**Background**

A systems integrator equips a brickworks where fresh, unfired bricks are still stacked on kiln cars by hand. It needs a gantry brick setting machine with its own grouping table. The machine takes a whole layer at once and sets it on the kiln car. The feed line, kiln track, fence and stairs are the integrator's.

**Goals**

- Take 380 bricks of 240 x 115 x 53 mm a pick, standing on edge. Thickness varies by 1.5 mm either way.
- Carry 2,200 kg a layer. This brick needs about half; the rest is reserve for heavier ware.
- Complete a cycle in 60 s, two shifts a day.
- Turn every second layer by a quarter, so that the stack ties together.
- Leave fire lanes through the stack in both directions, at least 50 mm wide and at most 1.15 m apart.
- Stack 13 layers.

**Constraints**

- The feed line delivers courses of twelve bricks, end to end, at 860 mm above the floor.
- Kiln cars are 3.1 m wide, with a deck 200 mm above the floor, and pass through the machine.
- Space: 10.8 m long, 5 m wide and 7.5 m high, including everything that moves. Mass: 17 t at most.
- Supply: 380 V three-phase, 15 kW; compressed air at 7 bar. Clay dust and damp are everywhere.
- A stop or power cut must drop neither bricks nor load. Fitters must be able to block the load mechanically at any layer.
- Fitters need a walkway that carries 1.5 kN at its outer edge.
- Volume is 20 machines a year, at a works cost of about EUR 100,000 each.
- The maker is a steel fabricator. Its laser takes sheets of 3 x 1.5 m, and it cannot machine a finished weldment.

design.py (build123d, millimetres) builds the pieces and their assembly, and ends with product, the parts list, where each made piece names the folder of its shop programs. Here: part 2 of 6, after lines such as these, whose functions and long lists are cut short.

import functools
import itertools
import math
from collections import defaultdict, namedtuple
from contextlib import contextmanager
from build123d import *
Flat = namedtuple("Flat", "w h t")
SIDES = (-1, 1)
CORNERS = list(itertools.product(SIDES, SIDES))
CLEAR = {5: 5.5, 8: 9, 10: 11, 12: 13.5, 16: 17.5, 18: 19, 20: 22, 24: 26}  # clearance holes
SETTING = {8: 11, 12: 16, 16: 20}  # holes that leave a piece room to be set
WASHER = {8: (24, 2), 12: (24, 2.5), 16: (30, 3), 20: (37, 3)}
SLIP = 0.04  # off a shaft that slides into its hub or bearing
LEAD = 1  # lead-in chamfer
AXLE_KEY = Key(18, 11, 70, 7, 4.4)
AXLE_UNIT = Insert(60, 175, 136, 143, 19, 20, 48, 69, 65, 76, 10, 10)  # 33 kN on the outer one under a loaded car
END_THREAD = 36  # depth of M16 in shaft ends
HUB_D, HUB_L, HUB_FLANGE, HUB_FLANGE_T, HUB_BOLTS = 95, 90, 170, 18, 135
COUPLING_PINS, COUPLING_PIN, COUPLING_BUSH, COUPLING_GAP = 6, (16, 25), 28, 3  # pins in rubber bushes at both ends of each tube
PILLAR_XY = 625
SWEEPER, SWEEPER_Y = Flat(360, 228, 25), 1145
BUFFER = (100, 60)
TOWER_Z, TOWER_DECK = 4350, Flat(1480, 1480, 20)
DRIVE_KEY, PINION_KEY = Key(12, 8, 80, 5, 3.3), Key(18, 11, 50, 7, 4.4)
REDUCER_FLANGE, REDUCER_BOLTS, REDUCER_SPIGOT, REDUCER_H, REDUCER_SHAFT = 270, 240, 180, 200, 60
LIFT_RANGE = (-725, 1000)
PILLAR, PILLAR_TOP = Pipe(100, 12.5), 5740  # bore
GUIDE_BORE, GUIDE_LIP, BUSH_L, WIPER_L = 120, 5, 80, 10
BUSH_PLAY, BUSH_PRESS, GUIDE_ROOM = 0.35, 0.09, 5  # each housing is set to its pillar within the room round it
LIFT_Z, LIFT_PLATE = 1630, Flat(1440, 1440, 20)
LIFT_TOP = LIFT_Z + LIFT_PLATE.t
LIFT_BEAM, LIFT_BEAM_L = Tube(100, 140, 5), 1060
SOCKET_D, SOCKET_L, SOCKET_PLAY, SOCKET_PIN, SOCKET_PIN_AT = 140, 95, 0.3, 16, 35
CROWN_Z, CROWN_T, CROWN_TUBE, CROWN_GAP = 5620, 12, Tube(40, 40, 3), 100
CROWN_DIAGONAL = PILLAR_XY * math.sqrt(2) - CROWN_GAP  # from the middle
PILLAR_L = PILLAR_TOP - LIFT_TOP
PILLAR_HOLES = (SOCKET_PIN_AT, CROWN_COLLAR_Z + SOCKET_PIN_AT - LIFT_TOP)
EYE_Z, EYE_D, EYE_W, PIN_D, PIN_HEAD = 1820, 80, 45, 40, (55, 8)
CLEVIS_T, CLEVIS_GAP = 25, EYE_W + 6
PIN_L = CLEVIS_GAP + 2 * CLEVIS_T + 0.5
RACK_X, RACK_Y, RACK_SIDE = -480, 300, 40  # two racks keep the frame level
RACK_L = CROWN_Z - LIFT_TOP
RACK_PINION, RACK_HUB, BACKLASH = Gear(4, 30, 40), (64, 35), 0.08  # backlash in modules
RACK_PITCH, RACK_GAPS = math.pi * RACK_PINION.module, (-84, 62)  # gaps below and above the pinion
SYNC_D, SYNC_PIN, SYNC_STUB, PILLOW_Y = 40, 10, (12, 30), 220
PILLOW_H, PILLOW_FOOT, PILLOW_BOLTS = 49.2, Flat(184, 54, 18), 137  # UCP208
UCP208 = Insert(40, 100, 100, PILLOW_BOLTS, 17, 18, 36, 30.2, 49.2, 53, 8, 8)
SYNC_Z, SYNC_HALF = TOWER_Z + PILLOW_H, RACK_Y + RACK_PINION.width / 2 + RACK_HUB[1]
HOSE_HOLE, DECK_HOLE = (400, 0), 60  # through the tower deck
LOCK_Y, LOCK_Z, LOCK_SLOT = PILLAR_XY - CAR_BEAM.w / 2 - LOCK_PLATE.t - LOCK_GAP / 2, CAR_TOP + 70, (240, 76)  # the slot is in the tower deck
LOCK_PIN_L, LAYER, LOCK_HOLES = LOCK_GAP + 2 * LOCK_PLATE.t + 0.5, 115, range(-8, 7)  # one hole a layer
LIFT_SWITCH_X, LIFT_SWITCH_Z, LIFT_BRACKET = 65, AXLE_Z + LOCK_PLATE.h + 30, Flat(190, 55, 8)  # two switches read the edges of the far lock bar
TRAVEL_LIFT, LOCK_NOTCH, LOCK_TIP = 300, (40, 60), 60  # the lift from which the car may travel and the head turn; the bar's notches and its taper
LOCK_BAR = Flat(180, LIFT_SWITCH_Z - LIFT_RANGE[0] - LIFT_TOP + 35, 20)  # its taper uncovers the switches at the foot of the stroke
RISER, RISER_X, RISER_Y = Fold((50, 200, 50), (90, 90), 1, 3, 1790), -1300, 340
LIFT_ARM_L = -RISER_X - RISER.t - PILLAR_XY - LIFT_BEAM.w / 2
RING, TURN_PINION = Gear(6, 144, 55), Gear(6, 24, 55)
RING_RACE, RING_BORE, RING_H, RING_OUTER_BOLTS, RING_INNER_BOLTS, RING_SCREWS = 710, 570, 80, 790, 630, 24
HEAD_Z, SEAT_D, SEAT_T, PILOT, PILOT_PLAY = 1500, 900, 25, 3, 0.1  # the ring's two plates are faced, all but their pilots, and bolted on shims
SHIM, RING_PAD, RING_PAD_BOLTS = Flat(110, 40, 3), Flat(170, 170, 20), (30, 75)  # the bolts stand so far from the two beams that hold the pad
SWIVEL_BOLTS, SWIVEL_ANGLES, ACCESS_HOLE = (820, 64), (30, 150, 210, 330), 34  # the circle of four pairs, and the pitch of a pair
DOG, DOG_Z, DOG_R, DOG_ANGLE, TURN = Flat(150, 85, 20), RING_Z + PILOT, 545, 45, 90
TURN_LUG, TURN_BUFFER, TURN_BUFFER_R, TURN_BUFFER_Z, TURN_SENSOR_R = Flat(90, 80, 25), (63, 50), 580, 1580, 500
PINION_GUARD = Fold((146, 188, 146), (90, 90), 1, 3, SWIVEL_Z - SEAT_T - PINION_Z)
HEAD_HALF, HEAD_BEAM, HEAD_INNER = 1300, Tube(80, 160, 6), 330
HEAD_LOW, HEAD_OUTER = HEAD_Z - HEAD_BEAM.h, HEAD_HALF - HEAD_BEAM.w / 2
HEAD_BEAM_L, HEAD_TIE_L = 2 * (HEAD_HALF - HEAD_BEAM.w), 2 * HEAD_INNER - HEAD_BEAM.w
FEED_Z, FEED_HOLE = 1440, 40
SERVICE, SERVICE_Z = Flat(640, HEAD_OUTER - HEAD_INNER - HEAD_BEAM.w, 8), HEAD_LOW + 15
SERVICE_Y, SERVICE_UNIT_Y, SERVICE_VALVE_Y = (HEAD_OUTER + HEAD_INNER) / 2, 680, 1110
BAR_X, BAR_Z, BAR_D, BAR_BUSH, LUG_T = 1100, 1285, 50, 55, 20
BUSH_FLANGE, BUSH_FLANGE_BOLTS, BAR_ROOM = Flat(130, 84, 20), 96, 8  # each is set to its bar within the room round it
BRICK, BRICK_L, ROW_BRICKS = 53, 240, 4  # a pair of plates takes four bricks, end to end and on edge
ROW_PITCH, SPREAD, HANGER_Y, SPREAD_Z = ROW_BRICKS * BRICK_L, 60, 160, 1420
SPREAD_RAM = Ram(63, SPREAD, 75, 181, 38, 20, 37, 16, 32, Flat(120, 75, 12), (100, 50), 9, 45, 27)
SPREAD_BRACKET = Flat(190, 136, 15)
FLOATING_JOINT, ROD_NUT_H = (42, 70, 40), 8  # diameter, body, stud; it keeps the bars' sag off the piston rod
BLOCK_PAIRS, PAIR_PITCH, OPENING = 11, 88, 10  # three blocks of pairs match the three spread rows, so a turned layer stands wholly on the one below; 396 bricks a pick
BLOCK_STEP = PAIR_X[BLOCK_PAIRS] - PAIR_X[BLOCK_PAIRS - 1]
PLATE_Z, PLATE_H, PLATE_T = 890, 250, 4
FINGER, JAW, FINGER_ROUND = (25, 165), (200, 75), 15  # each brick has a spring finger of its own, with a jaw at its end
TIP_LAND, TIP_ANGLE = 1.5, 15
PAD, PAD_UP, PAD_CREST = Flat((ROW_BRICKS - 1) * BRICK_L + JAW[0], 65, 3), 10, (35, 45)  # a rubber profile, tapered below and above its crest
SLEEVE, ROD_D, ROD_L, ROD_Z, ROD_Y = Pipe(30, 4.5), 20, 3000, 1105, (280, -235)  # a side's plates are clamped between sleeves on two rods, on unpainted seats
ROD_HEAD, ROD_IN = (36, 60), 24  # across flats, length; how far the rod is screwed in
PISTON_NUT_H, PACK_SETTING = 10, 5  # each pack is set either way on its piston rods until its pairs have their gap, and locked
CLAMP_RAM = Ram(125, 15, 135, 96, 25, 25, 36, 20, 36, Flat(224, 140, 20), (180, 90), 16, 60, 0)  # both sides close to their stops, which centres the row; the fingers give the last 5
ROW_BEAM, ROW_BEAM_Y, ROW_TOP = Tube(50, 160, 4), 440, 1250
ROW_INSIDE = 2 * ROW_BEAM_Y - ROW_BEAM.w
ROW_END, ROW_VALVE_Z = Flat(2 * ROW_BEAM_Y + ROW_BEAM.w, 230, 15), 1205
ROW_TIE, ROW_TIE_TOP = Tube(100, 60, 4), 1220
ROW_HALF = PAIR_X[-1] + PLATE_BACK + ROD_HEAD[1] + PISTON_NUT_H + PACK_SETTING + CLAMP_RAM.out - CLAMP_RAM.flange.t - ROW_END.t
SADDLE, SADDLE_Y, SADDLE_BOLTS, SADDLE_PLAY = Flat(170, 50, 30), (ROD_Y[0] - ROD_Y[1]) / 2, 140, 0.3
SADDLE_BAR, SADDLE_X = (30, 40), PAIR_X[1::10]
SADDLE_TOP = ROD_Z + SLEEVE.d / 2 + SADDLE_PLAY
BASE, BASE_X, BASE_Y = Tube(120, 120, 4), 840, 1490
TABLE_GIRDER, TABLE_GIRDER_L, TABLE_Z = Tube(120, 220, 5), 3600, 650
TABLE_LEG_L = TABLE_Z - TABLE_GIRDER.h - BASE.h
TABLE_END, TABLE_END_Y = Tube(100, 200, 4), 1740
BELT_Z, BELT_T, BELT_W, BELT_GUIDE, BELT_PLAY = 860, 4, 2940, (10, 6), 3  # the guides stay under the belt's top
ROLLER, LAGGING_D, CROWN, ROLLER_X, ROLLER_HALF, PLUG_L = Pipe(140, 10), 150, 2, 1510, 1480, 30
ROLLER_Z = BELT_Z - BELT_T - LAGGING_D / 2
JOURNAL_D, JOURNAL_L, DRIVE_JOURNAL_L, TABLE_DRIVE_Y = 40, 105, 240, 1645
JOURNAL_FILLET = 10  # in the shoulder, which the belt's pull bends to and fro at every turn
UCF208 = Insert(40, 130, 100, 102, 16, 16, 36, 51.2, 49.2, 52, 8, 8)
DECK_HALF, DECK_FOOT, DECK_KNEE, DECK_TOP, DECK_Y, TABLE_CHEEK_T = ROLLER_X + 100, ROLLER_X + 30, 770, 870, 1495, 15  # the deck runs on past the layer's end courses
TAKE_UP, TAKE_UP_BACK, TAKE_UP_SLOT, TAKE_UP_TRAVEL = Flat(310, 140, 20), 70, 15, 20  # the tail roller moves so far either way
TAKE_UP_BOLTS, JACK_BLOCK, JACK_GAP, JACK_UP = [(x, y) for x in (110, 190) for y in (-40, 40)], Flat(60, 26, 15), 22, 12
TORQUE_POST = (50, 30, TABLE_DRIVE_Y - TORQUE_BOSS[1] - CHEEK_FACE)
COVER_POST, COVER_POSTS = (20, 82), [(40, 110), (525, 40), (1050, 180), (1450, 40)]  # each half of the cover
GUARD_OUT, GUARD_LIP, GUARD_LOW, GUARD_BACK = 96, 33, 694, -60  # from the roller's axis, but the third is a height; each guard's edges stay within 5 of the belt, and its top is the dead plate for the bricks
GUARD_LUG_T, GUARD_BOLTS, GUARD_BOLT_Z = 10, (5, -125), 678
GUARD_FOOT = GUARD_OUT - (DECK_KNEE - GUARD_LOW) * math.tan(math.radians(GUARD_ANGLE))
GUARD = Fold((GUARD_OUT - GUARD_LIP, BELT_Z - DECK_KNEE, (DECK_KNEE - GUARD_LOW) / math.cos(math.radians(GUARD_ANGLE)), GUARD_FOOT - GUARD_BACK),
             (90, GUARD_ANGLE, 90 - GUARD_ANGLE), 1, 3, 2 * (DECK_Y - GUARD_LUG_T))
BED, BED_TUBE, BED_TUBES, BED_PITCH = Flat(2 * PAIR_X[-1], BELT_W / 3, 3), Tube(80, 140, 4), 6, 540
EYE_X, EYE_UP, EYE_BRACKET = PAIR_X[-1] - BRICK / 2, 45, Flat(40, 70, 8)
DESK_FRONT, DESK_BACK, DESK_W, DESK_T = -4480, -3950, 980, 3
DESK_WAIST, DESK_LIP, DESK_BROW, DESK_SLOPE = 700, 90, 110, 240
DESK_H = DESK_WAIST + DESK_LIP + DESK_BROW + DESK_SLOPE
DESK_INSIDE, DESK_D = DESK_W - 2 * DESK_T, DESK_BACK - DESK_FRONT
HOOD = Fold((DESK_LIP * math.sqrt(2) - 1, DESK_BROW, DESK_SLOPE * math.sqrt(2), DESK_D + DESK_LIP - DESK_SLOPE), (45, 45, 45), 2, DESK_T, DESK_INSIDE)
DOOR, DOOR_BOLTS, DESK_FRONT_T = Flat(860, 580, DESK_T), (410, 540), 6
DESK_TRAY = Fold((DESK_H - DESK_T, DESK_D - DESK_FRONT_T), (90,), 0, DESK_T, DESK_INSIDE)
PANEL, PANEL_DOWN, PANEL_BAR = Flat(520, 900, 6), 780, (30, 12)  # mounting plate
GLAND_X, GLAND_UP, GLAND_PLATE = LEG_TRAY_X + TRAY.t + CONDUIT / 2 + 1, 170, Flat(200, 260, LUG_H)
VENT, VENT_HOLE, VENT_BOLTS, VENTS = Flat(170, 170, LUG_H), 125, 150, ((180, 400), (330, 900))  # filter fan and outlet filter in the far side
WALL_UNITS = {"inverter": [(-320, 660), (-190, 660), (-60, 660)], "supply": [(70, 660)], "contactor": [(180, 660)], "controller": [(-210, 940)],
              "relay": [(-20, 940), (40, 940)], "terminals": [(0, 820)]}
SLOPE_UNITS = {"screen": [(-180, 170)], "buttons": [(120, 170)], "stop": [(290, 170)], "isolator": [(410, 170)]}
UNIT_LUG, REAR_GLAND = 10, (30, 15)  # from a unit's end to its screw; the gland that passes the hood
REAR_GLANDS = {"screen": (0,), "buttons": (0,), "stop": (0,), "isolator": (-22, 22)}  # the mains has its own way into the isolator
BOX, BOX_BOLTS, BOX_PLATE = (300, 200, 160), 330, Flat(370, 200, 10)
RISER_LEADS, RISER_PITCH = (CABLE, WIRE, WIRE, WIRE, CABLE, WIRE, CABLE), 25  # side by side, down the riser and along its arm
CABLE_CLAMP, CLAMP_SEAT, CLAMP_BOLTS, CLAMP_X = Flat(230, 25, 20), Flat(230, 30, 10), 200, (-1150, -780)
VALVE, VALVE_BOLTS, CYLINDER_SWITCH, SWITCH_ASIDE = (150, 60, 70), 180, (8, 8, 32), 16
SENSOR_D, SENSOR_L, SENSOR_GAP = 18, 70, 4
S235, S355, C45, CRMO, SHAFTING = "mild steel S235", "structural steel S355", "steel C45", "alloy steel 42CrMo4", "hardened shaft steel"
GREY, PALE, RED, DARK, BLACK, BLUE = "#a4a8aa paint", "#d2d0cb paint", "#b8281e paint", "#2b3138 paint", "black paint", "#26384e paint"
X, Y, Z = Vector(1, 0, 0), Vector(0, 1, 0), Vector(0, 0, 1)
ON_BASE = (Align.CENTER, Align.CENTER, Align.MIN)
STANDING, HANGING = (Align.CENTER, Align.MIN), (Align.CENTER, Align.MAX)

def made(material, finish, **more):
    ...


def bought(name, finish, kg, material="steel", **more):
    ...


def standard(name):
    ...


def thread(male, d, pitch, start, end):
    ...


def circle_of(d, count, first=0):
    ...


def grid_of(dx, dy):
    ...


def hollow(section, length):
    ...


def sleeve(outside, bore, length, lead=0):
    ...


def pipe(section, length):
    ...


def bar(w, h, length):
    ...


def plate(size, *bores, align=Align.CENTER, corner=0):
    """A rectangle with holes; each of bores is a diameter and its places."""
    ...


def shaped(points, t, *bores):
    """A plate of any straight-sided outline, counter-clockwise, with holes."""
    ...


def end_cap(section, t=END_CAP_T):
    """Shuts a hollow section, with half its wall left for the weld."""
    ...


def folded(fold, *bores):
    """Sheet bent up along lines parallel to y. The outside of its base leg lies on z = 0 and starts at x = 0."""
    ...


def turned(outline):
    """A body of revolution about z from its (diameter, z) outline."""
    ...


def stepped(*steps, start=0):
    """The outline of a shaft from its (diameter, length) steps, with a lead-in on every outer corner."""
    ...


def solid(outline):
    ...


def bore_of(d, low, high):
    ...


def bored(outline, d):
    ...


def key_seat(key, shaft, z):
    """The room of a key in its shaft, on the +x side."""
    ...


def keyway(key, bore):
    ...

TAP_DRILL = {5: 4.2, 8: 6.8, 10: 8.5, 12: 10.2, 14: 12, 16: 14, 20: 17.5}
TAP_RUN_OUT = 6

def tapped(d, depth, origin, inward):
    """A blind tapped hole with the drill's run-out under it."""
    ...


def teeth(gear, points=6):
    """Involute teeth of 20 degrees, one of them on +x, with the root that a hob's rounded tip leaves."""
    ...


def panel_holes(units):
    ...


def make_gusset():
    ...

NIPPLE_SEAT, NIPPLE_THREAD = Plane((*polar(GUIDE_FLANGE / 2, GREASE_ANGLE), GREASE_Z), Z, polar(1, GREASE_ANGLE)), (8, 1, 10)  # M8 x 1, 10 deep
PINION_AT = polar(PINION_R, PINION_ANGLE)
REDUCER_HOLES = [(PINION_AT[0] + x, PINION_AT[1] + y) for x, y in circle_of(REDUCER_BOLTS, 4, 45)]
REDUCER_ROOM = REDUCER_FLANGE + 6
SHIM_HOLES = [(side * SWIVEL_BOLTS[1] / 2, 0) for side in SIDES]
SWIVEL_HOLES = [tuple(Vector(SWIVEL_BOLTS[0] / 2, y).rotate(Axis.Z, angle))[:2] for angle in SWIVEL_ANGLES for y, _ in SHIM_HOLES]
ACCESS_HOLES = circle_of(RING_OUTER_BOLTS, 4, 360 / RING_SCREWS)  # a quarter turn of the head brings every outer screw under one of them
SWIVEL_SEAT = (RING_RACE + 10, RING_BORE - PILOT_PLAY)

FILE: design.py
@made(S355, GREY)
def make_swivel_plate():
    """Carries the inner ring and the reducer: the ring's pilot and the reducer's bore are cut in one set-up, and fix the mesh."""
    with BuildPart() as sheet:
        with BuildSketch():
            Circle(SEAT_D / 2)
            with Locations(PINION_AT):
                Circle(REDUCER_ROOM / 2)
            for d, points in ((RING_BORE - 50, [(0, 0)]), (REDUCER_SPIGOT + PILOT_PLAY, [PINION_AT]), (12, REDUCER_HOLES), (20, SWIVEL_HOLES), (ACCESS_HOLE, ACCESS_HOLES),
                              (CLEAR[16], circle_of(RING_INNER_BOLTS, RING_SCREWS))):
                with Locations(*points):
                    Circle(d / 2, mode=Mode.SUBTRACT)
        extrude(amount=SEAT_T)
        add(sleeve(*SWIVEL_SEAT, PILOT), mode=Mode.SUBTRACT)
    return sheet.part


@made(S235, "zinc steel")
def make_ring_shim():
    return plate(SHIM, (CLEAR[20], SHIM_HOLES), corner=5)  # each is ground to its gap, so that the bolts bend nothing


@made(S235, GREY)
def make_lift_beam():
    return hollow(LIFT_BEAM, LIFT_BEAM_L)


@made(S235, GREY)
def make_lift_arm():
    return hollow(LIFT_BEAM, LIFT_ARM_L)


@made(S235, PALE)
def make_riser():
    return folded(RISER)


CLAMP_HOLES = [(side * CLAMP_BOLTS / 2, 0) for side in SIDES]


def riser_lane(lane):
    return (lane - len(RISER_LEADS) // 2) * RISER_PITCH


@made(S235, GREY)
def make_clamp_seat():
    return plate(CLAMP_SEAT, (8, CLAMP_HOLES))


@made("acetal (POM)", "black plastic")
def make_cable_clamp():
    with BuildPart() as clamp:
        with BuildSketch():
            Rectangle(CABLE_CLAMP.w, CABLE_CLAMP.h, align=STANDING)
            for lane, d in enumerate(RISER_LEADS):
                with Locations((riser_lane(lane), 0)):
                    SlotCenterToCenter(d, d, rotation=90, mode=Mode.SUBTRACT)
        extrude(amount=CABLE_CLAMP.t)
        with Locations(*[Plane((x, 0, CABLE_CLAMP.t / 2), z_dir=Y) for x, _ in CLAMP_HOLES]):
            Hole(CLEAR[8] / 2)
    return clamp.part


@made(S355, GREY)
def make_clevis_plate():
    half, eye = PILLAR_XY - LIFT_BEAM.w / 2, EYE_Z - LIFT_TOP
    right = [(half, 0), (half, LIFT_BEAM.h - 15), (60, eye + 65)]
    return shaped([*right, *[(-x, y) for x, y in reversed(right)]], CLEVIS_T, (PIN_D, [(0, eye)]))


LIFT_PIN, LOCK_PIN = (stepped((PIN_D - 0.1, length), PIN_HEAD, start=-length) for length in (PIN_L, LOCK_PIN_L))


def headed_pin(outline):
    with BuildPart() as pin:
        add(solid(outline))
        add(tapped(16, END_THREAD, (0, 0, outline[0][1]), Z), mode=Mode.SUBTRACT)
    return pin.part


@made(CRMO, "steel")
def make_lift_pin():
    return headed_pin(LIFT_PIN)


@made(CRMO, "steel")
def make_lock_pin():
    return headed_pin(LOCK_PIN)


SOCKET = stepped((SOCKET_D, SOCKET_L))


@made(S355, GREY)
def make_pillar_socket():
    with BuildPart() as socket:
        add(bored(SOCKET, PILLAR.d + SOCKET_PLAY))
        with Locations(Plane((0, 0, SOCKET_PIN_AT), z_dir=X)):
            Hole(SOCKET_PIN / 2)
    return socket.part


@made(S355, RED, folder="pillar_socket")
def make_crown_collar():
    return make_pillar_socket()


@made(SHAFTING, "chrome")
def make_pillar():
    with BuildPart() as pillar:
        add(pipe(PILLAR, PILLAR_L))
        with Locations(*[Plane((0, 0, z), z_dir=X) for z in PILLAR_HOLES]):
            Hole(SOCKET_PIN / 2)
    return pillar.part


@made(S235, RED)
def make_crown_corner():
    wing = [(55, -90), (250, -30), (250, 30)]
    return shaped([(-55, -90), *wing, *[(y, x) for x, y in reversed(wing)], (-90, -55)], CROWN_T, (SOCKET_D + 0.4, [(0, 0)]))


@made(S235, RED)
def make_crown_side():
    return hollow(CROWN_TUBE, 2 * (PILLAR_XY - CROWN_GAP))


@made(S235, RED)
def make_crown_diagonal():
    return hollow(CROWN_TUBE, 2 * CROWN_DIAGONAL)


@made(S235, RED)
def make_crown_spoke():
    return hollow(CROWN_TUBE, CROWN_DIAGONAL - CROWN_TUBE.w / 2)


@made(S235, RED)
def make_rack_lug():
    back = -PILLAR_XY - RACK_X - 35
    return shaped([(back, -50), (30, -30), (30, 30), (back, 50)], CROWN_T, (CLEAR[16], [(0, 0)]))


@made(C45, "steel")
def make_rack():
    m, edge, slope = RACK_PINION.module, RACK_SIDE / 2, math.tan(math.radians(20))
    line, half = edge - m, (math.pi / 2 + BACKLASH) * m / 2
    flank = [(line + depth, half + depth * slope) for depth in (-1.25 * m, m)]
    gaps = [SYNC_Z - LIFT_TOP + k * RACK_PITCH for k in range(RACK_GAPS[0], RACK_GAPS[1] + 1)]
    face = [p for z in gaps for p in (*[(x, z - w) for x, w in reversed(flank)], *[(x, z + w) for x, w in flank])]
    with BuildPart() as rack:
        with BuildSketch(Plane.XZ):
            Polygon((-edge, 0), (edge, 0), *face, (edge, RACK_L), (-edge, RACK_L), align=None)
        extrude(amount=edge, both=True)
        add([tapped(16, END_THREAD, (0, 0, 0), Z), tapped(16, END_THREAD, (0, 0, RACK_L), -Z)], mode=Mode.SUBTRACT)
    return rack.part


@made(S355, BLACK)
def make_lock_bar():
    """It never leaves its lock plates, which steer its tip into the deck. One edge is notched for the top of the stroke, the other for the pick and the travelling heights."""
    seen = lambda lift: LIFT_SWITCH_Z - LIFT_TOP - lift
    half, (deep, short) = LOCK_BAR.w / 2, LOCK_NOTCH
    notches = ((1, seen(LIFT_RANGE[1]) - short, short), (-1, seen(0), short), (-1, seen(LIFT_RANGE[1]) - short, LIFT_RANGE[1] - TRAVEL_LIFT + short))
    with BuildPart() as flat:
        with BuildSketch() as outline:
            Rectangle(LOCK_BAR.w, LOCK_BAR.h, align=STANDING)
            chamfer(outline.vertices().group_by(Axis.Y)[-1], LOCK_TIP)
            for side, low, length in notches:
                with Locations((side * half, low)):
                    RectangleRounded(2 * deep, length, 5, align=STANDING, mode=Mode.SUBTRACT)
            with Locations(*[(0, LOCK_Z - LIFT_TOP + k * LAYER) for k in LOCK_HOLES]):
                Circle(PIN_D / 2 + 2, mode=Mode.SUBTRACT)
        extrude(amount=LOCK_BAR.t)
    return flat.part


@made(S235, GREY)
def make_pinion_guard():
    return folded(PINION_GUARD)


@made(S355, GREY)
def make_turn_lug():
    return plate(TURN_LUG, (10, [(0, TURN_BUFFER_Z - LIFT_Z)]), align=HANGING)


@made(CRMO, "blackened steel")
def make_turn_pinion():
    with BuildPart() as pinion:
        extrude(teeth(TURN_PINION), amount=TURN_PINION.width)
        add(solid(bore_of(REDUCER_SHAFT, 0, TURN_PINION.width)), mode=Mode.SUBTRACT)
        with PolarLocations(0, 2):
            add(keyway(PINION_KEY, REDUCER_SHAFT), mode=Mode.SUBTRACT)
    return pinion.part


# ---------------------------------------------------------------- Head

@made(S235, RED)
def make_head_face_beam():
    return hollow(HEAD_BEAM, 2 * HEAD_HALF)


@made(S235, RED)
def make_head_beam_cap():
    return end_cap(HEAD_BEAM)


@made(S235, RED)
def make_head_side_beam():
    return hollow(HEAD_BEAM, HEAD_BEAM_L)


@made(S235, RED)
def make_head_main_beam():
    with BuildPart() as beam:
        add(hollow(HEAD_BEAM, HEAD_BEAM_L))
        with Locations(Plane((0, FEED_Z - HEAD_Z + HEAD_BEAM.h / 2, HEAD_BEAM_L / 2), z_dir=X)):
            Hole(FEED_HOLE / 2)  # for the hose or cable from the slewing ring
    return beam.part


@made(S235, RED)
def make_head_tie():
    return hollow(HEAD_BEAM, HEAD_TIE_L)


PAD_CORNER = HEAD_INNER - HEAD_BEAM.w / 2
PAD_HOLES = [RING_PAD_BOLTS, RING_PAD_BOLTS[::-1]]
RING_PLATE_HOLES = [tuple(Vector(PAD_CORNER - x, PAD_CORNER - y).rotate(Axis.Z, angle - DOG_ANGLE))[:2] for angle in range(0, 360, 90) for x, y in PAD_HOLES]
RING_SEAT = (SEAT_D + 20, RING_RACE)


@made(S235, RED)
def make_ring_pad():
    w, h, toe = RING_PAD.w, RING_PAD.h, 15
    return shaped([(0, 0), (w, 0), (w, toe), (toe, h), (0, h)], RING_PAD.t, (CLEAR[20], PAD_HOLES))


@made(S355, RED)
def make_ring_plate():
    with BuildPart() as sheet:
        with BuildSketch():
            Circle(SEAT_D / 2)
            Rectangle(DOG_R + DOG.w / 2 + 15, 100, align=(Align.MIN, Align.CENTER))  # carries the dog
            for d, points in ((RING_BORE - 20, [(0, 0)]), (16, circle_of(RING_OUTER_BOLTS, RING_SCREWS)), (20, RING_PLATE_HOLES)):
                with Locations(*points):
                    Circle(d / 2, mode=Mode.SUBTRACT)
        extrude(amount=SEAT_T)
        with Locations((0, 0, SEAT_T - PILOT)):
            add(sleeve(*RING_SEAT, PILOT), mode=Mode.SUBTRACT)  # the outer ring's seat, round its pilot
    return sheet.part


@made(S235, RED)
def make_turn_dog():
    return plate(DOG, align=STANDING)


BUSH_FLANGE_HOLES = [(side * BUSH_FLANGE_BOLTS / 2, 0) for side in SIDES]


def eye_plate(foot, reach, top, *bores):
    """A lug that stands on y = 0. The spread bar passes it freely at (0, reach), and a bush flange is screwed on there."""
    half = BUSH_FLANGE.w / 2
    right = [(foot / 2, 0), (half, reach - 20), (half, reach + 20), (30, top)]
    return shaped([*right, *[(-x, y) for x, y in reversed(right)]], LUG_T, (BAR_D + BAR_ROOM, [(0, reach)]), (12, [(x, reach) for x, _ in BUSH_FLANGE_HOLES]), *bores)


@made(S235, RED)
def make_bar_lug():
    return eye_plate(110, HEAD_LOW - BAR_Z, HEAD_LOW - BAR_Z + 45)


@made(S235, DARK)
def make_hanger():
    return eye_plate(84, BAR_Z - ROW_TIE_TOP, BAR_Z - ROW_TIE_TOP + 45)


@made(S235, DARK)
def make_push_hanger():
    return eye_plate(84, BAR_Z - ROW_TIE_TOP, SPREAD_Z - ROW_TIE_TOP + 30, (SETTING[16], [(0, SPREAD_Z - ROW_TIE_TOP)]))


@made(S235, "blackened steel")
def make_bush_flange():
    return plate(BUSH_FLANGE, (BAR_BUSH, [(0, 0)]), (SETTING[12], BUSH_FLANGE_HOLES), corner=20)


@made(SHAFTING, "chrome")
def make_spread_bar():
    with BuildPart() as rod:
        Cylinder(BAR_D / 2, 2 * HEAD_HALF, align=ON_BASE)
    return rod.part


@made(S235, RED)
def make_spread_bracket():
    axis = HEAD_HALF - HEAD_BEAM.w - BAR_X
    return plate(SPREAD_BRACKET, (46, [(axis, 0)]), (8, [(axis + y, x) for x, y in grid_of(*SPREAD_RAM.holes)]), align=(Align.MIN, Align.CENTER))


@made(S235, RED, folder="gusset")
def make_spread_gusset():
    return make_gusset()


@made(S235, DARK)
def make_service_plate():
    screws = [(side * pitch / 2, y - SERVICE_Y) for pitch, y in ((BOX_BOLTS, SERVICE_UNIT_Y), (VALVE_BOLTS, SERVICE_VALVE_Y)) for side in SIDES]
    return plate(SERVICE, (8, screws))


@made(S235, DARK)
def make_row_beam():
    return hollow(ROW_BEAM, 2 * ROW_HALF)


@made(S235, DARK)
def make_row_tie():
    return hollow(ROW_TIE, ROW_INSIDE)


@made(S355, DARK)
def make_row_end():
    rams = [(-y, ROD_Z - ROW_TOP) for y in ROD_Y]
    return plate(ROW_END, (46, rams), (14, [(x + u, y + v) for x, y in rams for u, v in grid_of(*CLAMP_RAM.holes)]),
                 (8, [(side * VALVE_BOLTS / 2, ROW_VALVE_Z - ROW_TOP) for side in SIDES]), align=HANGING, corner=8)


SADDLE_HOLES = [ROW_INSIDE / 2 + sy * SADDLE_Y + side * SADDLE_BOLTS / 2 for sy, side in CORNERS]


@made(S235, DARK)
def make_saddle_bar():
    with BuildPart() as flat:
        add(bar(*SADDLE_BAR, ROW_INSIDE))
        with Locations(*[Plane((0, 0, z), z_dir=Y) for z in SADDLE_HOLES]):
            Hole(8 / 2)
    return flat.part


SADDLE_SEATS = [(abs(y) - SADDLE_Y, ROD_Z - SADDLE_TOP + SADDLE_PLAY / 2) for y in ROD_Y]


@made("acetal (POM)", "black plastic")
def make_saddle():
    with BuildPart() as saddle:
        with BuildSketch():
            Rectangle(SADDLE.w, SADDLE.h, align=HANGING)
            with Locations(*SADDLE_SEATS):
                Circle((SLEEVE.d + SADDLE_PLAY) / 2, mode=Mode.SUBTRACT)
                Rectangle(SLEEVE.d + SADDLE_PLAY, SLEEVE.d, align=STANDING, mode=Mode.SUBTRACT)
        extrude(amount=SADDLE.t)
        with Locations(*[Plane((side * SADDLE_BOLTS / 2, 0, SADDLE.t / 2), z_dir=Y) for side in SIDES]):
            Hole(SETTING[8] / 2)
    return saddle.part


PISTON_THREAD, ROD_THREAD = CLAMP_RAM.thread_l - PISTON_NUT_H + 2, ROD_IN + 2


@made(C45, "blackened steel")
def make_rod_head():
    """Joins the piston rod, M20 x 1.5, to the pull rod, M20, and bears on the first plate. The piston rod's nut locks it where the pack is set."""
    with BuildPart() as head:
        with BuildSketch():
            RegularPolygon(ROD_HEAD[0] / 2, 6, major_radius=False)
            Circle(TAP_DRILL[ROD_D] / 2, mode=Mode.SUBTRACT)
        extrude(amount=ROD_HEAD[1])
        with Locations(Plane((0, 0, 0), z_dir=-Z)):
            Hole(CLAMP_RAM.thread / 2, PISTON_THREAD)
            Hole((CLAMP_RAM.thread - 1.5) / 2, PISTON_THREAD + TAP_RUN_OUT)
        with Locations((0, 0, ROD_HEAD[1])):
            Hole(ROD_D / 2, ROD_THREAD)
    return head.part


@made(S355, "blackened steel")
def make_plate_sleeve():
    return pipe(SLEEVE, PAIR_PITCH - PLATE_T)


@made(S355, "blackened steel")
def make_block_sleeve():
    return pipe(SLEEVE, BLOCK_STEP - PLATE_T)


@made("spring steel", "#4a3f3a paint")
def make_clamp_plate():
    """A comb of four fingers. With its two rods drawn out it drops from the row."""
    rods, notch, span = ROD_Z - PLATE_Z, SLEEVE.d + 6, (ROW_BRICKS - 1) * BRICK_L + FINGER[0]
    with BuildPart() as comb:
        with BuildSketch() as outline:
            with Locations((0, FINGER[1])):
                Rectangle(span, PLATE_H - FINGER[1], align=STANDING)
            with GridLocations(BRICK_L, 0, ROW_BRICKS, 1):
                Rectangle(*FINGER, align=STANDING)
                Rectangle(*JAW, align=STANDING)
            fillet([v for v in outline.vertices() if v.Y > 1 and not (abs(v.Y - FINGER[1]) < 1 and abs(v.X) > span / 2 - 1)], FINGER_ROUND)
            with Locations(*[(y, rods) for y in ROD_Y]):
                Circle(ROD_D / 2 + 0.25, mode=Mode.SUBTRACT)  # its own two rods
            with Locations(*[(-y, rods) for y in ROD_Y]):
                Circle(notch / 2, mode=Mode.SUBTRACT)  # the other side's sleeves pass
                Rectangle(notch, PLATE_H, align=STANDING, mode=Mode.SUBTRACT)
        extrude(amount=PLATE_T)
        split(bisect_by=Plane((0, 0, TIP_LAND), z_dir=Z.rotate(Axis.X, TIP_ANGLE)), keep=Keep.BOTTOM)  # the tips' lead-in
    return comb.part


PAD_SECTION = [(0, 0), (PAD.h, 0), (PAD.h, 1), (PAD_CREST[1], PAD.t), (PAD_CREST[0], PAD.t), (0, 0.6)]


@made("rubber NR", "black rubber")
def make_clamp_pad():
    with BuildPart() as pad:
        with BuildSketch(Plane.YZ):
            Polygon(*PAD_SECTION, align=None)
        extrude(amount=PAD.w / 2, both=True)
    return pad.part


# ---------------------------------------------------------------- Grouping table

@made(S235, GREY)
def make_base_rail():
    return hollow(BASE, 2 * BASE_Y + BASE.w)


@made(S235, GREY)
def make_base_cap():
    return end_cap(BASE)


@made(S235, GREY)
def make_base_tie():
    return hollow(BASE, 2 * BASE_X - BASE.w)


@made(S235, GREY)
def make_table_leg():
    return hollow(BASE, TABLE_LEG_L)


@made(S235, GREY)
def make_table_girder():
    return hollow(TABLE_GIRDER, TABLE_GIRDER_L)


@made(S235, GREY)
def make_table_girder_cap():
    return end_cap(TABLE_GIRDER)


@made(S235, DARK)
def make_table_end():
    return hollow(TABLE_END, 2 * BASE_X - TABLE_GIRDER.w)


ROLLER_UP, CHEEK_H = ROLLER_Z - TABLE_Z, DECK_TOP - TABLE_Z
CHEEK_OUTLINE = [(0, 0), (DECK_FOOT, 0), (DECK_HALF, DECK_KNEE - TABLE_Z), (DECK_HALF, CHEEK_H), (0, CHEEK_H)]  # cheeks and cover are in two lengths
ROLLER_BOLTS, JOURNAL_HOLE = grid_of(UCF208.bolts, UCF208.bolts), JOURNAL_D + 15

def half_cheek(tap, holes, play):
    """From the table's middle to one end. The roller slides into a notch from that end, and its guard follows it within the play."""
    with BuildPart() as cheek:
        with BuildSketch():
            Polygon(*CHEEK_OUTLINE, align=None)
            with Locations((ROLLER_X, ROLLER_UP)):
                with Locations((-play / 2, 0)):
                    Circle(JOURNAL_HOLE / 2, mode=Mode.SUBTRACT)
                    Rectangle(CHEEK_H, JOURNAL_HOLE, align=(Align.MIN, Align.CENTER), mode=Mode.SUBTRACT)
                with Locations(*holes):
                    Circle(tap / 2, mode=Mode.SUBTRACT)
            with Locations(*[(ROLLER_X + x, GUARD_BOLT_Z - TABLE_Z) for x in GUARD_BOLTS]):
                if play:
                    SlotCenterToCenter(play, TAKE_UP_SLOT, mode=Mode.SUBTRACT)
                else:
                    Circle(SETTING[12] / 2, mode=Mode.SUBTRACT)
        extrude(amount=TABLE_CHEEK_T)
    return cheek.part


@made(S235, PALE)
def make_table_cheek():
    return half_cheek(14, ROLLER_BOLTS, 0)


@made(S235, PALE)
def make_tail_cheek():
    return half_cheek(12, [(-x, y) for x, y in TAKE_UP_BOLTS], 2 * TAKE_UP_TRAVEL)


@made(S235, PALE)
def make_take_up_plate():
    with BuildPart() as sheet:
        with BuildSketch():
            with Locations((TAKE_UP.w / 2 - TAKE_UP_BACK, 0)):
                RectangleRounded(TAKE_UP.w, TAKE_UP.h, 8)
            Circle(JOURNAL_HOLE / 2, mode=Mode.SUBTRACT)
            with Locations(*ROLLER_BOLTS):
                Circle(14 / 2, mode=Mode.SUBTRACT)
            with Locations(*TAKE_UP_BOLTS):
                SlotCenterToCenter(2 * TAKE_UP_TRAVEL, TAKE_UP_SLOT, mode=Mode.SUBTRACT)
        extrude(amount=TAKE_UP.t)
    return sheet.part


@made(S235, PALE)
def make_jack_block():
    return plate(JACK_BLOCK, (12, [(0, JACK_UP)]), align=STANDING)


@made(S235, PALE)
def make_torque_post():
    with BuildPart() as post:
        add(bar(*TORQUE_POST))
        add(tapped(16, END_THREAD, (0, 0, TORQUE_POST[2]), -Z), mode=Mode.SUBTRACT)
    return post.part


COVER_THREAD = 16


@made(S235, PALE)
def make_cover_post():
    with BuildPart() as post:
        Cylinder(COVER_POST[0] / 2, COVER_POST[1], align=ON_BASE)
        add(tapped(8, COVER_THREAD, (0, 0, COVER_POST[1]), -Z), mode=Mode.SUBTRACT)
    return post.part


@made(S235, PALE)
def make_table_cover():
    return shaped(CHEEK_OUTLINE, GUARD.t, (CLEAR[8], COVER_POSTS))


@made(S235, PALE)
def make_table_guard():
    return folded(GUARD)


@made(S235, PALE)
def make_guard_lug():
    """Shuts the guard's end, round the roller's journal."""
    back, low, high = GUARD_BOLTS[1] - 20, GUARD_BOLT_Z - 18, GUARD_LOW + 8
    outline = [(back, low), (GUARD_FOOT - 20, low), (GUARD_OUT, DECK_KNEE), (GUARD_OUT, BELT_Z), (GUARD_LIP, BELT_Z), (GUARD_LIP, high + 40), (GUARD_LIP - 40, high), (back, high)]
    return shaped([(x, z - ROLLER_Z) for x, z in outline], GUARD_LUG_T, (12, [(x, GUARD_BOLT_Z - ROLLER_Z) for x in GUARD_BOLTS]))


@made(S235, PALE)
def make_eye_bracket():
    return plate(EYE_BRACKET, (CLEAR[SENSOR_D], [(0, EYE_UP)]), align=STANDING)


@made(S235, GREY)
def make_bed_tube():
    return hollow(BED_TUBE, 2 * DECK_Y)


@made(S235, GREY)
def make_slider_bed():
    return plate(BED)


@made(S235, GREY)
def make_belt_guide():
    return bar(*BELT_GUIDE, BED.w)


@made(S235, GREY)
def make_roller_tube():
    return pipe(ROLLER, 2 * ROLLER_HALF)


PLUG = (ROLLER.d - 2 * ROLLER.wall - 0.3, PLUG_L)
JOURNAL = stepped(PLUG, (JOURNAL_D - SLIP, JOURNAL_L), start=-PLUG_L)
DRIVE_JOURNAL = stepped(PLUG, (JOURNAL_D - SLIP, DRIVE_JOURNAL_L), start=-PLUG_L)


def filleted_journal(outline):
    with BuildPart() as journal:
        add(solid(outline))
        shoulder = journal.edges().filter_by(GeomType.CIRCLE).filter_by(lambda edge: abs(edge.arc_center.Z) < LEAD / 2)
        fillet(shoulder.sort_by(SortBy.RADIUS)[0], JOURNAL_FILLET)
    return journal.part


@made(S355, "steel")
def make_roller_journal():
    return filleted_journal(JOURNAL)


@made(S355, "steel")
def make_drive_journal():
    with BuildPart() as journal:
        add(filleted_journal(DRIVE_JOURNAL))
        add(key_seat(DRIVE_KEY, JOURNAL_D, TABLE_DRIVE_Y - ROLLER_HALF), mode=Mode.SUBTRACT)
    return journal.part


# ---------------------------------------------------------------- Control desk

DESK_OUTLINE = [(0, 0), (DESK_D, 0), (DESK_D, DESK_H), (DESK_SLOPE - DESK_LIP, DESK_H), (-DESK_LIP, DESK_H - DESK_SLOPE), (-DESK_LIP, DESK_WAIST + DESK_LIP), (0, DESK_WAIST)]
GLAND_BOLTS = grid_of(GLAND_PLATE.w - 20, GLAND_PLATE.h - 20)
GLAND_MIDDLE = GLAND_X - 50
VENT_HOLES = grid_of(VENT_BOLTS, VENT_BOLTS)
DOOR_HOLES = [(k * DOOR_BOLTS[0], DESK_WAIST / 2 + side * DOOR_BOLTS[1] / 2) for k in (-1, 0, 1) for side in SIDES]


@made(S235, GREY)
def make_desk_side():
    with BuildPart() as side:
        with BuildSketch():
            Polygon(*DESK_OUTLINE, align=None)
            with Locations(*VENTS):
                RectangleRounded(VENT_HOLE, VENT_HOLE, 2, mode=Mode.SUBTRACT)
                with Locations(*VENT_HOLES):
                    Circle(CLEAR[5] / 2, mode=Mode.SUBTRACT)
        extrude(amount=DESK_T)
    return side.part


@made(S235, GREY)
def make_desk_gland_side():
    with BuildPart() as side:
        with BuildSketch():
            Polygon(*DESK_OUTLINE, align=None)
            with Locations((GLAND_MIDDLE - DESK_FRONT, GLAND_UP)):
                RectangleRounded(GLAND_PLATE.w - 36, GLAND_PLATE.h - 50, 5, mode=Mode.SUBTRACT)
                with Locations(*GLAND_BOLTS):
                    Circle(CLEAR[5] / 2, mode=Mode.SUBTRACT)
        extrude(amount=DESK_T)
    return side.part


@made(S235, GREY)
def make_desk_hood():
    return folded(HOOD, (CLEAR[5], panel_holes(SLOPE_UNITS)), (REAR_GLAND[0] + 2, [(along - v, across) for kind, ((across, along),) in SLOPE_UNITS.items() for v in REAR_GLANDS[kind]]))


@made(S235, GREY)
def make_desk_back():
    return folded(DESK_TRAY)


@made(S235, GREY)
def make_panel_bar():
    return bar(*PANEL_BAR, PANEL.w)


@made(S235, GREY)
def make_mounting_plate():
    return plate(PANEL, (5, [(down - PANEL_DOWN, across) for down, across in panel_holes(WALL_UNITS)]))


@made(S235, GREY)
def make_desk_front():
    with BuildPart() as front:
        with BuildSketch():
            Rectangle(DESK_INSIDE, DESK_WAIST, align=STANDING)
            with Locations((0, DESK_WAIST / 2)):
                RectangleRounded(DOOR.w - 80, DOOR.h - 80, 10, mode=Mode.SUBTRACT)
            with Locations(*DOOR_HOLES):
                Circle(5 / 2, mode=Mode.SUBTRACT)
        extrude(amount=DESK_FRONT_T)
    return front.part


@made(S235, GREY)
def make_desk_door():
    with BuildPart() as door:
        with BuildSketch():
            with Locations((0, DESK_WAIST / 2)):
                RectangleRounded(DOOR.w, DOOR.h, 8)
            with Locations(*DOOR_HOLES):
                Circle(CLEAR[5] / 2, mode=Mode.SUBTRACT)
        extrude(amount=DOOR.t)
    return door.part


# ---------------------------------------------------------------- Fasteners

HEXAGON = {5: (8, 3.5), 12: (18, 7.5), 14: (21, 8.8), 16: (24, 10), 18: (27, 11.5), 20: (30, 12.5)}  # across flats, head height
SOCKET_HEAD = {5: (8.5, 4), 8: (13, 6), 10: (16, 8), 16: (24, 14)}  # head diameter, key


def hex_bolt(d, length):
    with BuildPart() as bolt:
        with BuildSketch():
            RegularPolygon(HEXAGON[d][0] / 2, 6, major_radius=False)
        extrude(amount=HEXAGON[d][1])
        Cylinder(d / 2, length, align=(Align.CENTER, Align.CENTER, Align.MAX))
    return bolt.part


def cap_screw(d, length):
    with BuildPart() as screw:
        Cylinder(SOCKET_HEAD[d][0] / 2, d, align=ON_BASE)
        Cylinder(d / 2, length, align=(Align.CENTER, Align.CENTER, Align.MAX))
        with BuildSketch(Plane.XY.offset(d)):
            RegularPolygon(SOCKET_HEAD[d][1] / 2, 6, major_radius=False)
        extrude(amount=-d / 2, mode=Mode.SUBTRACT)
    return screw.part


def set_screw(d, length):
    with BuildPart() as screw:
        Cylinder(d / 2, length, align=(Align.CENTER, Align.CENTER, Align.MAX))
        with BuildSketch():
            RegularPolygon(d / 4, 6, major_radius=False)
        extrude(amount=-0.4 * d, mode=Mode.SUBTRACT)
    return screw.part


def hex_nut(d, height):
    with BuildPart() as nut:
        with BuildSketch():
            RegularPolygon(HEXAGON[d][0] / 2, 6, major_radius=False)
            Circle(d / 2, mode=Mode.SUBTRACT)
        extrude(amount=height)
    return nut.part


def parallel_key(key):
    with BuildPart() as part:
        with BuildSketch():
            SlotOverall(key.length - 0.1, key.w)
        extrude(amount=key.h)
    return part.part


def spring_pin(d, length):
    with BuildPart() as pin:
        Cylinder(d / 2, length)
        Hole(0.3 * d)
        Box(d, 1, length, align=(Align.MIN, Align.CENTER, Align.CENTER), mode=Mode.SUBTRACT)
    return pin.part


@standard("ISO4017 M20x40")
def make_frame_bolt():
    return hex_bolt(20, 40)


@standard("ISO4017 M20x45")
def make_seat_bolt():
    return hex_bolt(20, 45)


@standard("ROD M20x3000")
def make_pull_rod():
    with BuildPart() as rod:
        Cylinder(ROD_D / 2, ROD_L, align=(Align.CENTER, Align.CENTER, Align.MAX))
    return rod.part


@standard("ISO4017 M16x40")
def make_bearing_bolt():
    return hex_bolt(16, 40)


@standard("ISO4017 M16x120")
def make_trunnion_bolt():
    return hex_bolt(16, 120)


@standard("ISO4017 M16x45")
def make_bell_bolt():
    return hex_bolt(16, 45)


@standard("ISO4017 M14x35")
def make_mounting_bolt():
    return hex_bolt(14, 35)


@standard("ISO4017 M14x30")
def make_roller_bearing_bolt():
    return hex_bolt(14, 30)


@standard("ISO4017 M12x45")
def make_guide_bolt():
    return hex_bolt(12, 45)


@standard("ISO4017 M12x35")
def make_take_up_bolt():
    return hex_bolt(12, 35)


@standard("ISO4017 M12x30")
def make_flange_bolt():
    return hex_bolt(12, 30)


@standard("ISO4017 M12x25")
def make_short_bolt():
    return hex_bolt(12, 25)


@standard("ISO4017 M12x60")
def make_jack_screw():
    return hex_bolt(12, 60)


@standard("ISO4762 M16x75")
def make_outer_ring_screw():
    return cap_screw(16, 75)


@standard("ISO4762 M16x50")
def make_inner_ring_screw():
    return cap_screw(16, 50)


@standard("ISO4762 M8x25")
def make_spread_cylinder_screw():
    return cap_screw(8, 25)


@standard("ISO4762 M8x35")
def make_shoe_screw():
    return cap_screw(8, 35)


@standard("ISO4762 M8x70")
def make_saddle_screw():
    return cap_screw(8, 70)


@standard("ISO4762 M8x12")
def make_box_screw():
    return cap_screw(8, 12)


@standard("ISO4762 M5x10")
def make_desk_screw():
    return cap_screw(5, 10)


@standard("ISO4762 M5x12")
def make_hood_screw():
    return cap_screw(5, 12)


@standard("ISO4762 M5x8")
def make_door_screw():
    return cap_screw(5, 8)


@standard("ISO4026 M10x16")
def make_hub_set_screw():
    return set_screw(10, 16)


@standard("ISO4026 M10x12")
def make_collar_set_screw():
    return set_screw(10, 12)


@standard("ISO4026 M8x8")
def make_small_set_screw():
    return set_screw(8, 8)


@standard("ISO4026 M4x6")
def make_encoder_set_screw():
    return set_screw(4, 6)


@standard("ISO4035 M16x1.5")
def make_rod_nut():
    return hex_nut(16, ROD_NUT_H)


@standard("ISO4035 M20x1.5")
def make_piston_nut():
    return hex_nut(CLAMP_RAM.thread, PISTON_NUT_H)


@standard("ISO4032 M16")
def make_bell_nut():
    return hex_nut(16, 14.8)


@standard("ISO7040 M20")
def make_pack_nut():
    with BuildPart() as nut:
        add(hex_nut(20, 18))
        add(sleeve(28, 20, 24))  # the nylon ring's collar
    return nut.part


@standard("ISO4035 M12")
def make_jack_nut():
    return hex_nut(12, 6)


@standard("ISO4032 M5")
def make_desk_nut():
    return hex_nut(5, 4.7)


def washer(d, bore):
    return sleeve(WASHER[d][0], bore, WASHER[d][1])


@standard("ISO7089 M16")
def make_thick_washer():
    return washer(16, 17)


@standard("ISO7089 M20")
def make_pack_washer():
    return washer(20, 21)


@standard("ISO7089 M12")
def make_plain_washer():
    return washer(12, 13)


@bought("large washer ISO 7093 8.4 x 24 x 2", "zinc steel", 0.006)
def make_large_washer():
    return washer(8, 8.4)


@bought("thin nut M18 x 1 for a proximity switch", "chrome", 0.025, "brass", threads=[thread(False, SENSOR_D, 1, (0, 0, 0), (0, 0, SENSOR_D / 2))])
def make_sensor_nut():
    return hex_nut(SENSOR_D, SENSOR_D / 2)


@bought("parallel key DIN6885 A 18 x 11 x 70, steel C45", "steel", 0.1)
def make_axle_key():
    return parallel_key(AXLE_KEY)


@bought("parallel key DIN6885 A 18 x 11 x 50, steel C45", "steel", 0.07)
def make_pinion_key():
    return parallel_key(PINION_KEY)


@bought("parallel key DIN6885 A 12 x 8 x 80, steel C45", "steel", 0.06)
def make_drive_key():
    return parallel_key(DRIVE_KEY)


@bought("spring pin ISO 8752 16 x 140", "blackened steel", 0.13, "spring steel")
def make_pillar_pin():
    return spring_pin(SOCKET_PIN, SOCKET_D)


@bought("spring pin ISO 8752 10 x 60", "blackened steel", 0.023, "spring steel")
def make_pinion_pin():
    return spring_pin(SYNC_PIN, 60)


@bought("shoulder screw ISO 7379 16 x 25, M12", "blackened steel", 0.085, threads=[thread(True, 12, 1.75, (0, 0, 0), (0, 0, -HUB_FLANGE_T))])
def make_coupling_pin():
    with BuildPart() as pin:
        add(solid(stepped((12, HUB_FLANGE_T), COUPLING_PIN, (24, 11), start=-HUB_FLANGE_T)))
        with BuildSketch(Plane.XY.offset(COUPLING_PIN[1] + 11)):
            RegularPolygon(8 / 2, 6, major_radius=False)
        extrude(amount=-6, mode=Mode.SUBTRACT)
    return pin.part


@bought("rubber coupling bush 16 x 28 x 25 with a collar, NBR 80 Shore", "black rubber", 0.014, "rubber")
def make_coupling_bush():
    return bored(stepped((COUPLING_BUSH + 6, COUPLING_GAP), (COUPLING_BUSH + 0.1, COUPLING_PIN[1] - COUPLING_GAP)), COUPLING_PIN[0])


@bought("grease nipple M8x1, DIN 71412 A, straight", "zinc steel", 0.0044, "zinc steel", threads=[thread(True, *NIPPLE_THREAD[:2], (0, 0, -5.5), (0, 0, 0))])
def make_grease_nipple():
    with BuildPart() as nipple:
        Cylinder(NIPPLE_THREAD[0] / 2, 5.5, align=(Align.CENTER, Align.CENTER, Align.MAX))
        chamfer(nipple.edges().group_by(Axis.Z)[0], 0.6)
        with BuildSketch():
            RegularPolygon(9 / 2, 6, major_radius=False, rotation=30)
        extrude(amount=3)
        add(solid([(6, 3), (4.9, 4.4), (4.9, 5.8), (6.5, 6.8), (6.5, 7.9), (3.2, 10.5)]))
        with Locations((0, 0, 10.5)):
            Cylinder(1, 1, mode=Mode.SUBTRACT)
            with Locations((0, 0, -0.9)):
                Sphere(0.9)  # the ball that closes it
        with Locations((0, 0, -5.5)):
            Cylinder(1.25, 8.5, align=ON_BASE, mode=Mode.SUBTRACT)
    return nipple.part


SET_COLLAR = (80, 18)  # DIN 705 A 50


@bought("set collar DIN 705 A 50", "zinc steel", 0.42, threads=[thread(False, 10, 1.5, (0, SET_COLLAR[0] / 2, SET_COLLAR[1] / 2), (0, BAR_D / 2, SET_COLLAR[1] / 2))])
def make_set_collar():
    with BuildPart() as collar:
        add(sleeve(SET_COLLAR[0], BAR_D + 0.04, SET_COLLAR[1], 0.5))
        with Locations(Plane((0, SET_COLLAR[0] / 2, SET_COLLAR[1] / 2), z_dir=Y)):
            Hole(10 / 2, SET_COLLAR[0] / 2)
    return collar.part


@bought("ribbed tube plug 100, for a bore of 75", "black rubber", 0.06, "TPE")
def make_pillar_plug():
    bore = PILLAR.d - 2 * PILLAR.wall
    return turned([(0, 0), (bore - 6, 0), (bore - 6, -20), (bore - 2, -20), (bore + 1.5, -15), (bore + 1.5, -10), (bore - 1, -10), (bore - 1, 0), (PILLAR.d, 0), (PILLAR.d - 4, 4), (0, 4)])


def grommet(hole, bore, wall):
    """Its collar lies on z = 0, its bead springs out behind the wall."""
    return bored(stepped((hole + 5, 3), (hole, wall), (hole + 10, 4), start=-wall - 3), bore)


@bought("EPDM cable sleeve for a 40 hole through 80, bore 28", "black rubber", 0.07, "rubber", flexible=True)
def make_cable_bush():
    return grommet(FEED_HOLE, 28, HEAD_BEAM.w)


@bought("EPDM grommet for a 60 hole through 20, bore 40", "black rubber", 0.05, "rubber", flexible=True)
def make_deck_grommet():
    return grommet(DECK_HOLE, 40, TOWER_DECK.t)


def buffer(size, stud, length):
    with BuildPart() as bumper:
        Cylinder(size[0] / 2, size[1], align=ON_BASE)
        fillet(bumper.edges().group_by(Axis.Z)[-1], size[0] / 10)
        Cylinder(stud / 2, length, align=(Align.CENTER, Align.CENTER, Align.MAX))
    return bumper.part


@bought("rubber end buffer 100 x 60 on a steel plate, stud M16", "black rubber", 0.8, "rubber", threads=[thread(True, 16, 2, (0, 0, 0), (0, 0, -SWEEPER.t))])
def make_travel_buffer():
    return buffer(BUFFER, 16, SWEEPER.t)


@bought("rubber end buffer 63 x 50 on a steel plate, stud M10", "black rubber", 0.25, "rubber", threads=[thread(True, 10, 1.5, (0, 0, 0), (0, 0, -TURN_LUG.t))])
def make_turn_buffer():
    return buffer(TURN_BUFFER, 10, TURN_LUG.t)


# ---------------------------------------------------------------- Bearings and seals

def flange_housing(unit):
    with BuildPart() as housing:
        add(plate(Flat(unit.side, unit.side, unit.flange), (unit.hole, grid_of(unit.bolts, unit.bolts)), corner=(unit.side - unit.bolts) / 2))
        Cone(unit.hub / 2, unit.hub / 2 - 4, unit.hub_h, align=ON_BASE)
        Hole(unit.rim / 2 + 0.05)
    return housing.part


def inner_ring(unit):
    with BuildPart() as ring:
        with Locations((0, 0, unit.height - unit.ring_l)):
            add(sleeve(unit.rim, unit.bore, unit.ring_l, 0.6))
        with Locations(Plane((0, unit.rim / 2, unit.height - unit.grub_end), z_dir=Y)):
            Hole(unit.grub / 2, unit.rim / 2)
    return ring.part


def grub_thread(unit):
    z = unit.height - unit.grub_end
    return [thread(False, unit.grub, {8: 1.25, 10: 1.5}[unit.grub], (0, unit.rim / 2, z), (0, unit.bore / 2, z))]


AXLE_BEARING, ROLLER_BEARING = "four-bolt flange unit 60 with sealed spherical roller bearing 22212, C 159 kN, C0 166 kN", "UCF208 sealed flanged ball bearing unit"
SYNC_BEARING = "UCP208 sealed pillow block ball bearing unit"


@bought(AXLE_BEARING, DARK, 4.6, "cast iron")
def make_axle_bearing_housing():
    return flange_housing(AXLE_UNIT)


@bought(AXLE_BEARING, "steel", 0.9, threads=grub_thread(AXLE_UNIT))
def make_axle_bearing_ring():
    return inner_ring(AXLE_UNIT)


@bought(ROLLER_BEARING, PALE, 1.6, "cast iron")
def make_roller_bearing_housing():
    return flange_housing(UCF208)


@bought(ROLLER_BEARING, "steel", 0.3, threads=grub_thread(UCF208))
def make_roller_bearing_ring():
    return inner_ring(UCF208)


@bought(SYNC_BEARING, DARK, 1.6, "cast iron")
def make_pillow_block_housing():
    with BuildPart() as housing:  # the shaft lies along z, the foot below it in y
        Cylinder(UCP208.hub / 2 - 1, UCP208.hub_h)
        with Locations((0, -PILLOW_H, 0)):
            Box(UCP208.hub - 2, PILLOW_H, UCP208.hub_h, align=(Align.CENTER, Align.MIN, Align.CENTER))
            Box(PILLOW_FOOT.w, PILLOW_FOOT.t, PILLOW_FOOT.h, align=(Align.CENTER, Align.MIN, Align.CENTER))
        Hole(UCP208.rim / 2 + 0.05)
        with Locations(*[Plane((side * PILLOW_BOLTS / 2, 0, 0), z_dir=Y) for side in SIDES]):
            Hole(UCP208.hole / 2)
    return housing.part


@bought(SYNC_BEARING, "steel", 0.3, threads=grub_thread(UCP208))
def make_pillow_block_ring():
    return inner_ring(UCP208)


@bought("wiper ring 100 x 120 x 10, polyurethane in a steel case", "blue plastic", 0.1, "TPU")
def make_pillar_wiper():
    lip, back = PILLAR.d - 0.8, PILLAR.d + 4  # the lip is 2.4 thick and gives 0.4
    return turned([(PILLAR.d + 2, 0), (GUIDE_BORE - 1, 0), (GUIDE_BORE + BUSH_PRESS / 2, 1), (GUIDE_BORE + BUSH_PRESS / 2, WIPER_L - 3), (back + 4, WIPER_L - 3), (back, WIPER_L), (lip, WIPER_L), (PILLAR.d + 2, WIPER_L - 4)])


@bought("wrapped PTFE-bronze bush 50 x 55 x 20", "bronze", 0.06)
def make_hanger_bush():
    return sleeve(BAR_BUSH + 0.04, BAR_D + 0.15, BUSH_FLANGE.t, 0.4)


SLEWING_RING = "sealed four-point ball slewing ring bearing 710, 144 outer teeth of module 6"
RING_STEP, RING_THREAD = 10, 36


@bought(SLEWING_RING, "blackened steel", 72)
def make_slewing_outer_ring():
    with BuildPart() as ring:
        with BuildSketch():
            add(teeth(RING, 4))
            Circle(RING_RACE / 2 + 0.05, mode=Mode.SUBTRACT)
            with PolarLocations(RING_OUTER_BOLTS / 2, RING_SCREWS):
                Circle(CLEAR[16] / 2, mode=Mode.SUBTRACT)
        extrude(amount=RING.width)
        with Locations((0, 0, RING.width / 2)):
            Cylinder(RING_RACE / 2 + 10.05, 20.1, mode=Mode.SUBTRACT)  # raceway
    return ring.part


@bought(SLEWING_RING, "steel", 73, threads=[thread(False, 16, 2, (x, y, RING_H), (x, y, RING_H - RING_THREAD)) for x, y in circle_of(RING_INNER_BOLTS, RING_SCREWS)])
def make_slewing_inner_ring():
    with BuildPart() as ring:
        with Locations((0, 0, RING_STEP)):
            Cylinder(RING_RACE / 2, RING_H - RING_STEP, align=ON_BASE)
        with Locations((0, 0, RING.width / 2)):
            Cylinder(RING_RACE / 2 + 10, 20)
        Hole(RING_BORE / 2)
        with Locations((0, 0, RING_H)):
            with PolarLocations(RING_INNER_BOLTS / 2, RING_SCREWS):
                Hole(16 / 2, RING_THREAD)
    return ring.part


# ---------------------------------------------------------------- Motors and reducers

MOTOR_FLANGE_T, BRAKE_L, FAN_L, ENCODER = 12, 60, 30, (58, 45)


def motor_housing(motor, braked=False):
    """Flange on z = 0, the finned stator and the fan cowl above it, the terminal box toward +y."""
    r, end = motor.d / 2, motor.length + motor.cowl
    with BuildPart() as housing:
        Cylinder(motor.flange / 2, MOTOR_FLANGE_T, align=ON_BASE)
        Cylinder(0.86 * r, motor.length, align=ON_BASE)
        with BuildSketch(Plane.XY.offset(35)):
            with PolarLocations(0.9 * r, 20):
                Rectangle(0.18 * r, 0.05 * r)
        extrude(amount=motor.length - 35)
        with Locations((0, 0, motor.length - 5)):
            Cylinder(r, motor.cowl + 5, align=ON_BASE)
        with Locations((0, r, motor.length / 2)):
            Box(r, r, r)
        with Locations((0, 0, 25)):
            Cylinder(0.55 * r, motor.length - 50, align=ON_BASE, mode=Mode.SUBTRACT)  # stator bore
        with Locations((0, 0, motor.length)):
            Cylinder(r - 2, motor.cowl - 2, align=ON_BASE, mode=Mode.SUBTRACT)
        Cylinder(motor.shaft / 2 + 0.03, motor.length, align=ON_BASE, mode=Mode.SUBTRACT)
        with Locations((0, 0, end)):
            with PolarLocations(0.65 * r, 8):
                Hole(0.18 * r, 2)  # air inlet
        if braked:
            with Locations(*[Plane((0, r, z), z_dir=Y) for (_, _, z), _ in cowl_ports(motor)]):
                Hole(12 / 2, 4)
    return housing.part


def terminal(motor):
    """Where the cable enters the terminal box, and the way out of it."""
    return (0, 0.75 * motor.d, motor.length / 2), Y


def cowl_ports(motor):
    """Where the leads meet the brake and the encoder, under their holes in the cowl."""
    return ((0, 0.375 * motor.d, motor.length + BRAKE_L / 2), Y), ((0, ENCODER[0] / 2, motor.length + motor.cowl - ENCODER[1] / 2), Y)


def motor_rotor(motor, out, braked=False):
    r = motor.d / 2
    with BuildPart() as rotor:
        with Locations((0, 0, -out)):
            Cylinder(motor.shaft / 2, out + motor.length + motor.cowl - 10, align=ON_BASE)
        with Locations((0, 0, 25.1)):
            Cylinder(0.55 * r - 0.5, motor.length - 50.2, align=ON_BASE)
        with Locations((0, 0, motor.length + BRAKE_L * braked + 10)):
            Cylinder(0.8 * r, 3, align=ON_BASE)
            with PolarLocations(0.55 * r, 6):
                Box(0.45 * r, 3, FAN_L, align=ON_BASE)
    return rotor.part


def motor_brake(motor):
    with BuildPart() as brake:
        with Locations((0, 0, motor.length)):
            add(sleeve(0.75 * motor.d, motor.shaft + 0.4, BRAKE_L, 2))
    return brake.part


def motor_encoder(motor):
    with BuildPart() as encoder:
        with Locations((0, 0, motor.length + motor.cowl - 2 - ENCODER[1])):
            add(sleeve(ENCODER[0], motor.shaft + 0.4, ENCODER[1], 1))
    return encoder.part


def wheel_radius(case):
    return round(0.38 * case.high)


def gear_case(case, motor, mount):
    """Output along z, the motor's seat toward -x; mount is its foot or its torque arm."""
    with BuildPart() as box:
        with BuildSketch():
            with Locations(((case.high * 0.45 - case.nose + 12) / 2, 0)):
                RectangleRounded(case.high * 0.45 + case.nose - 12, case.high, case.high / 6)
        extrude(amount=case.width / 2, both=True)
        with Locations(Plane((-case.nose, 0, 0), z_dir=X)):
            Cylinder(motor.flange / 2, 14, align=ON_BASE)
        add(mount)
        Cylinder(wheel_radius(case) + 3, 40.2, mode=Mode.SUBTRACT)
        Cylinder(case.bore / 2 + 12.05, 2 * case.width, mode=Mode.SUBTRACT)
        with Locations(Plane((0, 0, 0), z_dir=-X)):
            Cylinder(motor.shaft / 2 + 0.5, case.nose, align=ON_BASE, mode=Mode.SUBTRACT)
    return box.part


def hollow_output(case):
    with BuildPart() as output:
        Cylinder(case.bore / 2 + 12, case.width + 20)
        Cylinder(wheel_radius(case), 40)
        Hole(case.bore / 2)
        add(keyway(case.key, case.bore), mode=Mode.SUBTRACT)
    return output.part


TRAVEL_DRIVE = "motor 2.2 kW 380 V 5 A, 100L, with 10 N m brake, encoder and foot-mounted helical-bevel reducer 48:1, hollow shaft 60"
